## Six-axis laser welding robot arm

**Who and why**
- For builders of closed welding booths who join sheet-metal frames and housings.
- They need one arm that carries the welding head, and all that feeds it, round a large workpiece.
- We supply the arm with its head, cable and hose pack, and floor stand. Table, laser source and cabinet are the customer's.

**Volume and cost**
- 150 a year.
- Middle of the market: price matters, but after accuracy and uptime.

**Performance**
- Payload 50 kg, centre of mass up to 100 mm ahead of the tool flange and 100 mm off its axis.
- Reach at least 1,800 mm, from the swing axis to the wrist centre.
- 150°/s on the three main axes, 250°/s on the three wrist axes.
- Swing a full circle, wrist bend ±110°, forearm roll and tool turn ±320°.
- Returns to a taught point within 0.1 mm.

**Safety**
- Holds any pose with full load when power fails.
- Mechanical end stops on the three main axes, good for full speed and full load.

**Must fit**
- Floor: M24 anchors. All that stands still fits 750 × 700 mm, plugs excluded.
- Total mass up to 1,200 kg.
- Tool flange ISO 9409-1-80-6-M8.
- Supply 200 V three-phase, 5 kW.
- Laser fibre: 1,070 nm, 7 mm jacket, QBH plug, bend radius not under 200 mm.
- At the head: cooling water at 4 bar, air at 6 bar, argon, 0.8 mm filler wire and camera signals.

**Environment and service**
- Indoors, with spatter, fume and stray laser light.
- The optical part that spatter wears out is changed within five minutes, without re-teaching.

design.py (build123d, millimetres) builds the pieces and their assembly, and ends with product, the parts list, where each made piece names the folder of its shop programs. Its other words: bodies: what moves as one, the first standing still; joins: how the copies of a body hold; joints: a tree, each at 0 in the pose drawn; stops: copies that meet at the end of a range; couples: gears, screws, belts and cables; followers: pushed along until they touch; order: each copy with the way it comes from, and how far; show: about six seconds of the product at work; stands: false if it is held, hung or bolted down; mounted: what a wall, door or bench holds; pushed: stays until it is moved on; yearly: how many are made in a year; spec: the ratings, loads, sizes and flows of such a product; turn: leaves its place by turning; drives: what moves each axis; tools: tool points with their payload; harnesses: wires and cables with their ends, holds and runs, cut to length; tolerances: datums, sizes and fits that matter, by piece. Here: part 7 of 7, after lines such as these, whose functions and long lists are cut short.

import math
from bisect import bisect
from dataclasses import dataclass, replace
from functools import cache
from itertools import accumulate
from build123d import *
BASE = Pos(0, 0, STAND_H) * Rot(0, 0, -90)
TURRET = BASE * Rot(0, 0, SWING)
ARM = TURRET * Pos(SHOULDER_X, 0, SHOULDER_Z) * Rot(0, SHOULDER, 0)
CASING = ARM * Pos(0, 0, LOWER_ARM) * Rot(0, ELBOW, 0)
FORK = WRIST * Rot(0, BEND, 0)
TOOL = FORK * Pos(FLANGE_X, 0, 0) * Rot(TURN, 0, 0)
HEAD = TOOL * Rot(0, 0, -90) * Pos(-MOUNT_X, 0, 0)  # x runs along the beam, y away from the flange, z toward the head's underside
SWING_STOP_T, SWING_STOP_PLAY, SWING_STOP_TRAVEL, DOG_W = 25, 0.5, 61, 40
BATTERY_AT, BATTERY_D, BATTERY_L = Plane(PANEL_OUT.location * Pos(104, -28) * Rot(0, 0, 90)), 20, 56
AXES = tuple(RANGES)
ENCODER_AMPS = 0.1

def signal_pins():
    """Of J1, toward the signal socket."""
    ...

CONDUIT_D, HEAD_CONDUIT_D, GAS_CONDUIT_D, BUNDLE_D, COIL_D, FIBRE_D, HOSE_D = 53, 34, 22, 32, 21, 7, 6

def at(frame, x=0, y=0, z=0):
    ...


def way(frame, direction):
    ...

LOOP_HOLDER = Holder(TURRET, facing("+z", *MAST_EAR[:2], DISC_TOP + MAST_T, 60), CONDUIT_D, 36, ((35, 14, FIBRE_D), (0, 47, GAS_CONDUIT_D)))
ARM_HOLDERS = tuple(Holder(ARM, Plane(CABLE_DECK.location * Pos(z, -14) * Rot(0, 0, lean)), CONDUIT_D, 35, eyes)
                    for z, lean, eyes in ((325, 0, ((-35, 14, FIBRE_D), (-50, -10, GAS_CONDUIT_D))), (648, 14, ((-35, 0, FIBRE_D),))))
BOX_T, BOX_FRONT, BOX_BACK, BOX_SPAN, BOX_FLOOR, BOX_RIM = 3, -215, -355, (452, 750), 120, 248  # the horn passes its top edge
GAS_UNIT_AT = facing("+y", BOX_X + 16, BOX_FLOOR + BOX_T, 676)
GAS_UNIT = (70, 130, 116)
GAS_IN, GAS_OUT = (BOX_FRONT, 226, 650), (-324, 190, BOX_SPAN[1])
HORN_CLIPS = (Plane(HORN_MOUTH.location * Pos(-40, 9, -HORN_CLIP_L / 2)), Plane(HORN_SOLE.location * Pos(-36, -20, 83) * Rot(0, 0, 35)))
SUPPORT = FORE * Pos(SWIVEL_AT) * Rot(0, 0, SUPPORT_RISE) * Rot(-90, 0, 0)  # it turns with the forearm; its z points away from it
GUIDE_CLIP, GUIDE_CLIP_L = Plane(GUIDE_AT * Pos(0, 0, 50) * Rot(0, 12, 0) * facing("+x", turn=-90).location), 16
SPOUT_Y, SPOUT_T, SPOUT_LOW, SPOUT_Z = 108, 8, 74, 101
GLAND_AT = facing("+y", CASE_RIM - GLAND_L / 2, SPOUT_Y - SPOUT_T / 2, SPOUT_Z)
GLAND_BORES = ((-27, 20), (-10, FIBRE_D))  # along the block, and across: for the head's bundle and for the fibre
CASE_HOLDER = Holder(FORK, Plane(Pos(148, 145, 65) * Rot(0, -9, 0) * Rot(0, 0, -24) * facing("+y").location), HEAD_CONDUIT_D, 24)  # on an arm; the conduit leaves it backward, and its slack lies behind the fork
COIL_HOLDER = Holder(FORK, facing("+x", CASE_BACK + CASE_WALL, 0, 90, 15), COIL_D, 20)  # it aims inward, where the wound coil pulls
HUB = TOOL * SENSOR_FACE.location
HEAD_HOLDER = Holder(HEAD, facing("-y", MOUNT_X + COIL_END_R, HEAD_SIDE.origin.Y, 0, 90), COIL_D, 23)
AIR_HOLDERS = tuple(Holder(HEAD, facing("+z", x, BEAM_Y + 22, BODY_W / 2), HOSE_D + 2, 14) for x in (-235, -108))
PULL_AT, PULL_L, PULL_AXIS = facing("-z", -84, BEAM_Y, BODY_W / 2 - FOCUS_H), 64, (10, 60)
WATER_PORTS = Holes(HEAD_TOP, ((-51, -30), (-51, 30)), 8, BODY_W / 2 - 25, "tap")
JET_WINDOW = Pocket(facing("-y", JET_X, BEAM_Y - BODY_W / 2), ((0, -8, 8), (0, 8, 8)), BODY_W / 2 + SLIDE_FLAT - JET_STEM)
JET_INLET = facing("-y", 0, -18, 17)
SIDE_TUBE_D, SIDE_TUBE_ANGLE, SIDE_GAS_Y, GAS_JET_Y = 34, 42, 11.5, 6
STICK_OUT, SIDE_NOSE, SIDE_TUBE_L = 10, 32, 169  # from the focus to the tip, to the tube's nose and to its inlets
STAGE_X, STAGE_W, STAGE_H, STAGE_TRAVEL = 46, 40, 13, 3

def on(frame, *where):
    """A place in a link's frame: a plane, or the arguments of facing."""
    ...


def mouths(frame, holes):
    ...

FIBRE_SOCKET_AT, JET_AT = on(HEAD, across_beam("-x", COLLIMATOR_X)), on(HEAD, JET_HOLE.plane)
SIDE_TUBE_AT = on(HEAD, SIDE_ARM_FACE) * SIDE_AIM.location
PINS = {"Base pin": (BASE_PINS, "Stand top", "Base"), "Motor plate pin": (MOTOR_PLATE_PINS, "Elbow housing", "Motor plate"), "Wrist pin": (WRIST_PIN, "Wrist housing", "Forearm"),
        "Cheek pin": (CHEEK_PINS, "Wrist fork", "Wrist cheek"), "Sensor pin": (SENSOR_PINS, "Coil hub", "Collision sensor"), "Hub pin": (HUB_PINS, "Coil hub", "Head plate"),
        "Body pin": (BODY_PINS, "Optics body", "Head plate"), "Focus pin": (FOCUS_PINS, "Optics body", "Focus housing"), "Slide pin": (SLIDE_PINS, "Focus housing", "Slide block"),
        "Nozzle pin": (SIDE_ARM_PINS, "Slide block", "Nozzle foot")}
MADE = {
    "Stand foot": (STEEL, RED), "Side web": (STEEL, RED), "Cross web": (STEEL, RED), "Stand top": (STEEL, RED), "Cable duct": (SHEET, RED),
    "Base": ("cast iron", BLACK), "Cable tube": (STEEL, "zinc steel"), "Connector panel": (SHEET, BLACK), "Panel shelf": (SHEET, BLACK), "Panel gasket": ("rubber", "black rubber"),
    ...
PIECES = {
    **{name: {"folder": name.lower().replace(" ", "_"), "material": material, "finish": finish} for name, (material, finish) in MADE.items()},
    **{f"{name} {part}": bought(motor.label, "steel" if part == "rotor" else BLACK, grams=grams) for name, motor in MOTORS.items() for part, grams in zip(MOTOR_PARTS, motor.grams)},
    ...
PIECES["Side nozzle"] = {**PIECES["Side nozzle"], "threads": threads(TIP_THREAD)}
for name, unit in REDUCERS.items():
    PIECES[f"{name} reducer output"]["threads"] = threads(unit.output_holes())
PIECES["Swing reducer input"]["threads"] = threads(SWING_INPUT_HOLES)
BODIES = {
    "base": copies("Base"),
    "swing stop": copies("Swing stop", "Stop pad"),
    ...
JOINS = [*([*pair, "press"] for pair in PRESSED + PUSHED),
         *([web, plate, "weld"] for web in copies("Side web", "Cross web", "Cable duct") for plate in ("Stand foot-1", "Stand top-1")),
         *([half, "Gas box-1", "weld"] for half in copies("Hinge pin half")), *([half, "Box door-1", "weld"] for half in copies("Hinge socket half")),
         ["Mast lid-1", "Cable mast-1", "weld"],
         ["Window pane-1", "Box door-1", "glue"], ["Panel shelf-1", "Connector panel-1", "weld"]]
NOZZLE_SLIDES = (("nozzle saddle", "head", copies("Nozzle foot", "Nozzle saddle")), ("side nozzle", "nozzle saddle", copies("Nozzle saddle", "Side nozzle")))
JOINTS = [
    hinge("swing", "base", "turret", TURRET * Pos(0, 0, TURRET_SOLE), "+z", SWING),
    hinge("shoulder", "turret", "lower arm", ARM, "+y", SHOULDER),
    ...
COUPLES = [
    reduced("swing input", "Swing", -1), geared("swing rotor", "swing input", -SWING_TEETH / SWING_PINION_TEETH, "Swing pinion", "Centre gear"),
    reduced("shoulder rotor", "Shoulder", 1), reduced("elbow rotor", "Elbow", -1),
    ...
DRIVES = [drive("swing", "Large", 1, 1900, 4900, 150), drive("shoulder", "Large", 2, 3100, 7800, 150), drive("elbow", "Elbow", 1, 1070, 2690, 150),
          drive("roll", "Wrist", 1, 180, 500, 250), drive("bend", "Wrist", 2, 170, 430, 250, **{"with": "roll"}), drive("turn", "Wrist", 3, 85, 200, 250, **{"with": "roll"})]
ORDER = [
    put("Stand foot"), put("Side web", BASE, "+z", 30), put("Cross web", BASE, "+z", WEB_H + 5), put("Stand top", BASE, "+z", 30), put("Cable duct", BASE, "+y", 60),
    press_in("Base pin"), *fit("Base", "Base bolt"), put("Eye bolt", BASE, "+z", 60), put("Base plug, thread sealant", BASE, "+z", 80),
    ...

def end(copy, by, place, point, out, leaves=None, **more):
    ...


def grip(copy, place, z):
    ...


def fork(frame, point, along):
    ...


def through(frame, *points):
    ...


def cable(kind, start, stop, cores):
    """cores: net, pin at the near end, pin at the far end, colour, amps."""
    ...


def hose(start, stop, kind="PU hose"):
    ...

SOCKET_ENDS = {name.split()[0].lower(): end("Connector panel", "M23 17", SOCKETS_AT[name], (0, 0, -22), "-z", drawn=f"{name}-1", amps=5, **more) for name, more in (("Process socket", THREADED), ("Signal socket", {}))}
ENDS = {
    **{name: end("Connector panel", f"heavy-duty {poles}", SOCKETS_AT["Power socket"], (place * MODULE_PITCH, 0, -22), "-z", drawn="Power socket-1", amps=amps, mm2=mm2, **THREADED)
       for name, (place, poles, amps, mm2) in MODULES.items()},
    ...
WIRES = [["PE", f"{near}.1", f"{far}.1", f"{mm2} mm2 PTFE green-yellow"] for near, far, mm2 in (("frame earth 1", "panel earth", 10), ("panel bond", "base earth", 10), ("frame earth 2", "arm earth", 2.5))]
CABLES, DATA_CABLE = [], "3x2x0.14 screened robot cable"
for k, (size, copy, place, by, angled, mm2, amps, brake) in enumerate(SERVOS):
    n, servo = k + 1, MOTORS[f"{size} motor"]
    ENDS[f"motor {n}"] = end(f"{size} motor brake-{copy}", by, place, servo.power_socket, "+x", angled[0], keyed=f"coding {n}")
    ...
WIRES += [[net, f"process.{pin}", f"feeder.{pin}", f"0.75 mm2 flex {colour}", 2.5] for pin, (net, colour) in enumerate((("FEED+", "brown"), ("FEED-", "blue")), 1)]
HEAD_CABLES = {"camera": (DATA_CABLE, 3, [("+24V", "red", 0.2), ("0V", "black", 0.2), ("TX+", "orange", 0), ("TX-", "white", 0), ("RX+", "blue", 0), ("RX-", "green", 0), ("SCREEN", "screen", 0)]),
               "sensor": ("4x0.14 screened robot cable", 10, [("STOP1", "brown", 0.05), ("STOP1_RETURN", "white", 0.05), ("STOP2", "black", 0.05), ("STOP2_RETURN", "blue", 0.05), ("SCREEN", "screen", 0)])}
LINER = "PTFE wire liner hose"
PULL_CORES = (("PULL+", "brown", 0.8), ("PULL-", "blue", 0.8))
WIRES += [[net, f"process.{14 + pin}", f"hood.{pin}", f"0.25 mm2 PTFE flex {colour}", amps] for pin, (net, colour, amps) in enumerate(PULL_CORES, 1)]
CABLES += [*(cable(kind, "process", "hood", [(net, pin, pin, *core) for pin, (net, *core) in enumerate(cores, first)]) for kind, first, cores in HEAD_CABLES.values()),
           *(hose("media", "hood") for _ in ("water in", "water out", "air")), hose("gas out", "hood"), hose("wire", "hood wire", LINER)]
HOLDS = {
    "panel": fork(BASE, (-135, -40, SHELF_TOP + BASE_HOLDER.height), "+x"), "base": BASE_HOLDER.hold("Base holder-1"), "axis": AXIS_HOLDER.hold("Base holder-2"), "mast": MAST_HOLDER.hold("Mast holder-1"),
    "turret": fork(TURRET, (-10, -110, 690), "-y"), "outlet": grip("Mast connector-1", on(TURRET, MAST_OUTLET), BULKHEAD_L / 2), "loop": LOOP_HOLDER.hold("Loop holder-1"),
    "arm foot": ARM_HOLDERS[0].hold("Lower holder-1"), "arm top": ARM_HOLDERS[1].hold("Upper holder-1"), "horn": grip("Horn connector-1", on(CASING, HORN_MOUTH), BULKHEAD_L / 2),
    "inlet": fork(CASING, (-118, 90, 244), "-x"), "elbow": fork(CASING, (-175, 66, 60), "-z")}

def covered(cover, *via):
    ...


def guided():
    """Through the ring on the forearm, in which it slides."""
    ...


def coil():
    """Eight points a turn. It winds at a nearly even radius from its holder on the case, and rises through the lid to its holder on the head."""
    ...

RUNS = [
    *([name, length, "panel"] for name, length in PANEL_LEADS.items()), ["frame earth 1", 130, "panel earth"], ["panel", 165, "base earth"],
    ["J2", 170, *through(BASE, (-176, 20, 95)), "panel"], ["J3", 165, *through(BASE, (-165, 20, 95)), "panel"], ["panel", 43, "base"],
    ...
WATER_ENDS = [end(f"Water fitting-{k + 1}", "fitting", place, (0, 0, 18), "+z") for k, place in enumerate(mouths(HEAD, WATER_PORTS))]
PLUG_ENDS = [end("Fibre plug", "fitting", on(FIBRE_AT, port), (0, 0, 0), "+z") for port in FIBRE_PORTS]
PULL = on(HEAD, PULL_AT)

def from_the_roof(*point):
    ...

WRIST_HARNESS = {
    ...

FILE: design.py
    "holds": {"case": CASE_HOLDER.hold("Case holder-1"), "coil": COIL_HOLDER.hold("Coil holder-1"), "guide": grip("Guide ring-1", on(SUPPORT, GUIDE_CLIP), 0),
              **{name: grip("Case gland-1", on(FORK, GLAND_AT) * Pos(x, 0), 0) for name, (x, _) in zip(("spout", "gland"), GLAND_BORES)},
              "head": HEAD_HOLDER.hold("Head holder-1"), "rear": fork(HEAD, (-235, 128, -104), "-x"), **{f"hose {k + 1}": holder.hold(f"Hose holder-{k + 1}") for k, holder in enumerate(AIR_HOLDERS)},
              "loop": LOOP_HOLDER.hold("Loop holder-1", 0), "arm foot": ARM_HOLDERS[0].hold("Lower holder-1", 0), "arm top": ARM_HOLDERS[1].hold("Upper holder-1", 0),
              **{f"clip {k + 1}": grip("Conduit horn-1", on(CASING, clip), 0) for k, clip in enumerate(HORN_CLIPS)}},
    "runs": [covered("conduit 25", "hood", 2200, *through(CASING, (182, 7, 317), (344, 37, 306), (507, 59, 300), (665, 19, 311)), guided(),
                     *through(FORK, (-119, 206, -147), (-278, 234, -115), (-419, 273, -44), (-461, 330, 98), (-359, 364, 215), (-200, 345, 216), (-68, 288, 135), (59, 214, 64)), "case"),
             ["laser", 370, *through(TURRET, (-355, 38, 482), (-296, 62, 399)), "loop", 1085, *through(TURRET, (-123, 289, 324), (-17, 365, 265), (122, 382, 272), (215, 361, 377), (248, 333, 515), (294, 296, 648)), "arm foot", 334, "arm top",
              660, *through(ARM, (-48, 261, 739), (-40, 310, 801), (-22, 377, 844), (-5, 440, 891), (1, 479, 959), (7, 470, 1035), (18, 413, 1082)), "clip 1", 160, "clip 2",
              1780, *through(CASING, (14, 113, 230), (-41, 88, 250), (-111, 99, 262), (-182, 100, 264), (-238, 64, 273), (-259, 1, 289), (-238, -62, 306), (-182, -102, 315)),
              *through(CASING, (-110, -112, 317), (14, -132, 303), (114, -198, 257), (210, -257, 197), (329, -262, 155), (443, -208, 157), (528, -126, 206), (610, -72, 287)), "guide",
              600, *through(FORK, (-29, 248, -170), (4, 287, -85), (66, 307, -11), (135, 287, 52), (196, 226, 89), (222, 137, SPOUT_Z)), "gland", 108, "coil"],
             covered("sleeve", "case", 95, "spout", 106, "coil", 3025, *coil(), "head", 200, *through(HEAD, (-112, 121, -52), (-152, 125, -90)), "rear"),
             ["head", 83, "wire"], ["head", 230, *through(HEAD, (-80, 124, -56), (-44, 150, -78), (-22, 166, -104), (4, 169, -126)), "gas"], ["head", 130, *through(HEAD, (-84, 114, -36), (-50, 122, -34)), "pull"],
             ["head", 155, *through(HEAD, (-122, 112, -34), (-146, 122, -16), (-164, 104, -4)), "sensor"],
             ["rear", 215, *through(HEAD, (-290, 135, -120), (-335, 146, -129), (-378, 168, -110)), "fibre"], ["rear", 175, *through(HEAD, (-296, 126, -106), (-322, 160, -102)), "camera"],
             ["rear", 86, *through(HEAD, (-268, 136, -102)), "water out"], ["rear", 205, *through(HEAD, (-320, 120, -84), (-376, 118, -60)), "water in"],
             covered("white sleeve", "rear", 540, *through(HEAD, (-330, 124, -104), (-410, 150, -86), (-442, 180, -20), (-410, 198, 44), (-330, 202, 60)), "hose 1", 127, "hose 2",
                     110, *through(HEAD, (-66, 218, 62), (-48, 232, 48)), "air")],
    "cables": [*(cable(kind, "hood", name, [(net, first + k, 1 + k, *core) for k, (net, *core) in enumerate(cores)]) for name, (kind, first, cores) in HEAD_CABLES.items()),
               cable("2x0.25 robot cable", "hood", "pull", [(net, pin, far, *core) for (pin, far), (net, *core) in zip(((1, 1), (2, 3)), PULL_CORES)]),
               *(hose("hood", name) for name in ("water in", "water out", "air", "gas")), hose("hood", "wire", LINER),
               {"kind": "yellow fibre", "d": FIBRE_D, "from": "laser", "to": "fibre", "cores": [["INTERLOCK", "1", "1", "red", 0.02], ["INTERLOCK_RETURN", "2", "2", "blue", 0.02]]}]}
HARNESSES = [
    {"name": "Arm", "after": "Hood screw-1", "ends": ENDS, "holds": HOLDS, "runs": RUNS, "wires": WIRES, "cables": CABLES}, WRIST_HARNESS,
    {"name": "Gas", "after": "Hood screw-1", "cables": [hose("supply", "meter")],
     "ends": {"supply": from_the_roof(-354, 44, 600), "meter": end("Gas unit", "fitting", ARM, (GAS_UNIT_AT.origin.X + GAS_UNIT[0] / 2, *GAS_IN[1:]), "+x")},
     "holds": {"loop": LOOP_HOLDER.hold("Loop holder-1", 1), "arm foot": ARM_HOLDERS[0].hold("Lower holder-1", 1), "box": fork(ARM, (BOX_FRONT + 30, *GAS_IN[1:]), "-x")},
     "runs": [covered("conduit 16", "supply", 355, *through(TURRET, (-334, 45, 502), (-270, 59, 426)), "loop", 1005, *through(TURRET, (-102, 279, 370), (2, 371, 343), (137, 395, 369), (235, 367, 467), (286, 309, 588), (330, 255, 713)), "arm foot",
                      425, *through(ARM, (-64, 234, 520), (-80, 230, 610), (-130, 226, 646)), "box"), ["box", 50, "meter"]]},
    {"name": "Water link", "after": "Fibre plug-1", "ends": {"plug": PLUG_ENDS[0], "body": WATER_ENDS[0]}, "cables": [hose("plug", "body")],
     "runs": [["plug", 205, *through(HEAD, (-374, 132, -56), (-348, 152, -70), (-330, 192, -92), (-304, 208, -102)), "body"]]},
    {"name": "Wire link", "after": "Fibre plug-1", "cables": [hose("drive", "nozzle", LINER)], "runs": [["drive", 115, "nozzle"]],
     "ends": {"drive": end("Pull drive", "fitting", PULL, (PULL_L / 2, *PULL_AXIS), "+x"), "nozzle": end("Side nozzle", "fitting", SIDE_TUBE_AT, (0, 0, SIDE_TUBE_L), "+z")}},
    {"name": "Signal", "after": "Battery-1", "ends": {"signal": SOCKET_ENDS["signal"], "J1": {"board": "Encoder board-1", "ref": "J1"}}, "runs": [covered("twisted", "signal", 70, "J1")],
     "wires": [[net, f"signal.{pin}", f"J1.{pin}", *{"+5V_IN": ("AWG22 red", len(AXES) * ENCODER_AMPS), "GND": ("AWG22 black", len(AXES) * ENCODER_AMPS), "SCREEN": ("AWG22 grey", 0)}.get(
         net, ("AWG26 blue" if net[-1] == "+" else "AWG26 white", 0.02))] for net, pin in signal_pins().items()]},
    {"name": "Battery", "after": "Battery-1", "ends": {"cell": end("Battery", "lead", on(BASE, BATTERY_AT), (0, 0, -BATTERY_L), "-z", row=way(BASE, "+y")), "J4": {"board": "Encoder board-1", "ref": "J4"}},
     "runs": [["cell", 85, *through(BASE, (-168, 104, 84)), "J4"]], "wires": [["CELL", "cell.1", "J4.1", "AWG24 red"], ["GND", "cell.2", "J4.2", "AWG24 black"]]}]


PIN_POSITION = {"Stand top": 0.12, "Base": 0.06}  # the others hold 0.04
TOLERANCES = {}  # each piece has its pin holes reamed in one set-up with its seats
for pins, host, mate in PINS.values():
    for name, depth in ((host, -3), (mate, 3)):
        if name in MADE and len(pins.points) == 2:
            own = HUB.inverse() * pins.frame if name == "Coil hub" else Location()
            TOLERANCES.setdefault(name, {"features": []})["features"] += [{"at": at(own * pins.plane.location, *p, depth), "d": pins.d, "size": "H7", "position": PIN_POSITION.get(name, 0.04)} for p in pins.points]

product = {
    "name": "Six-axis laser welding robot arm",
    "yearly": 150,
    "pieces": PIECES, "bodies": BODIES, "joins": JOINS, "joints": JOINTS, "couples": COUPLES, "drives": DRIVES,
    "stops": [{"joint": "swing stop", "at": end, "between": ["Swing stop-1", "Stop bush-1"]} for end in (-SWING_STOP_TRAVEL, SWING_STOP_TRAVEL)]
    + [{"joint": name, "at": end, "between": pair} for name, _, pair in NOZZLE_SLIDES for end in (-STAGE_TRAVEL, STAGE_TRAVEL)],
    "followers": [{"joint": "swing stop", "between": ["Stop pad-1", "Turret-1"], "pushed": True}, {"joint": "swing stop", "between": ["Stop pad-2", "Turret-1"], "pushed": True}],
    "tools": [{"on": "Tool flange-1", "at": at(TOOL), "payload_kg": 50}],
    "order": ORDER, "harnesses": HARNESSES,
    "show": [{"move": {"swing": -20, "shoulder": -8, "elbow": 6, "roll": 15, "bend": -12, "turn": -20}, "seconds": 1.2},
             {"move": {"swing": 18, "shoulder": -2, "elbow": 2, "roll": -20, "bend": -6, "turn": 25}, "seconds": 1.6, "steady": True},
             {"move": {"swing": 165, "shoulder": -45, "elbow": -25, "roll": -24, "bend": -30, "turn": -24}, "seconds": 2},
             {"move": dict.fromkeys(AXES, 0), "seconds": 2}],
    "stands": False, "mounted": ["Stand foot-1"],
    "tolerances": TOLERANCES,
    "spec": {"flows": [{"of": "water", "bar": 4, "bore": 3, **dict(zip(("in", "out"), (at(place, z=12) for place in mouths(HEAD, WATER_PORTS))))},
                       {"of": "argon", "bar": 1, "bore": 3, "in": at(SIDE_TUBE_AT, SIDE_GAS_Y, z=SIDE_TUBE_L - 3), "out": at(SIDE_TUBE_AT, GAS_JET_Y, z=SIDE_NOSE + 3)},
                       {"of": "air", "bar": 6, "in": at(on(JET_AT, JET_INLET), z=-4), "out": at(on(HEAD, JET_WINDOW.plane), z=-6)}],
             "volts": 200, "watts": 5000, "grams": 845_000 + 195_000}}
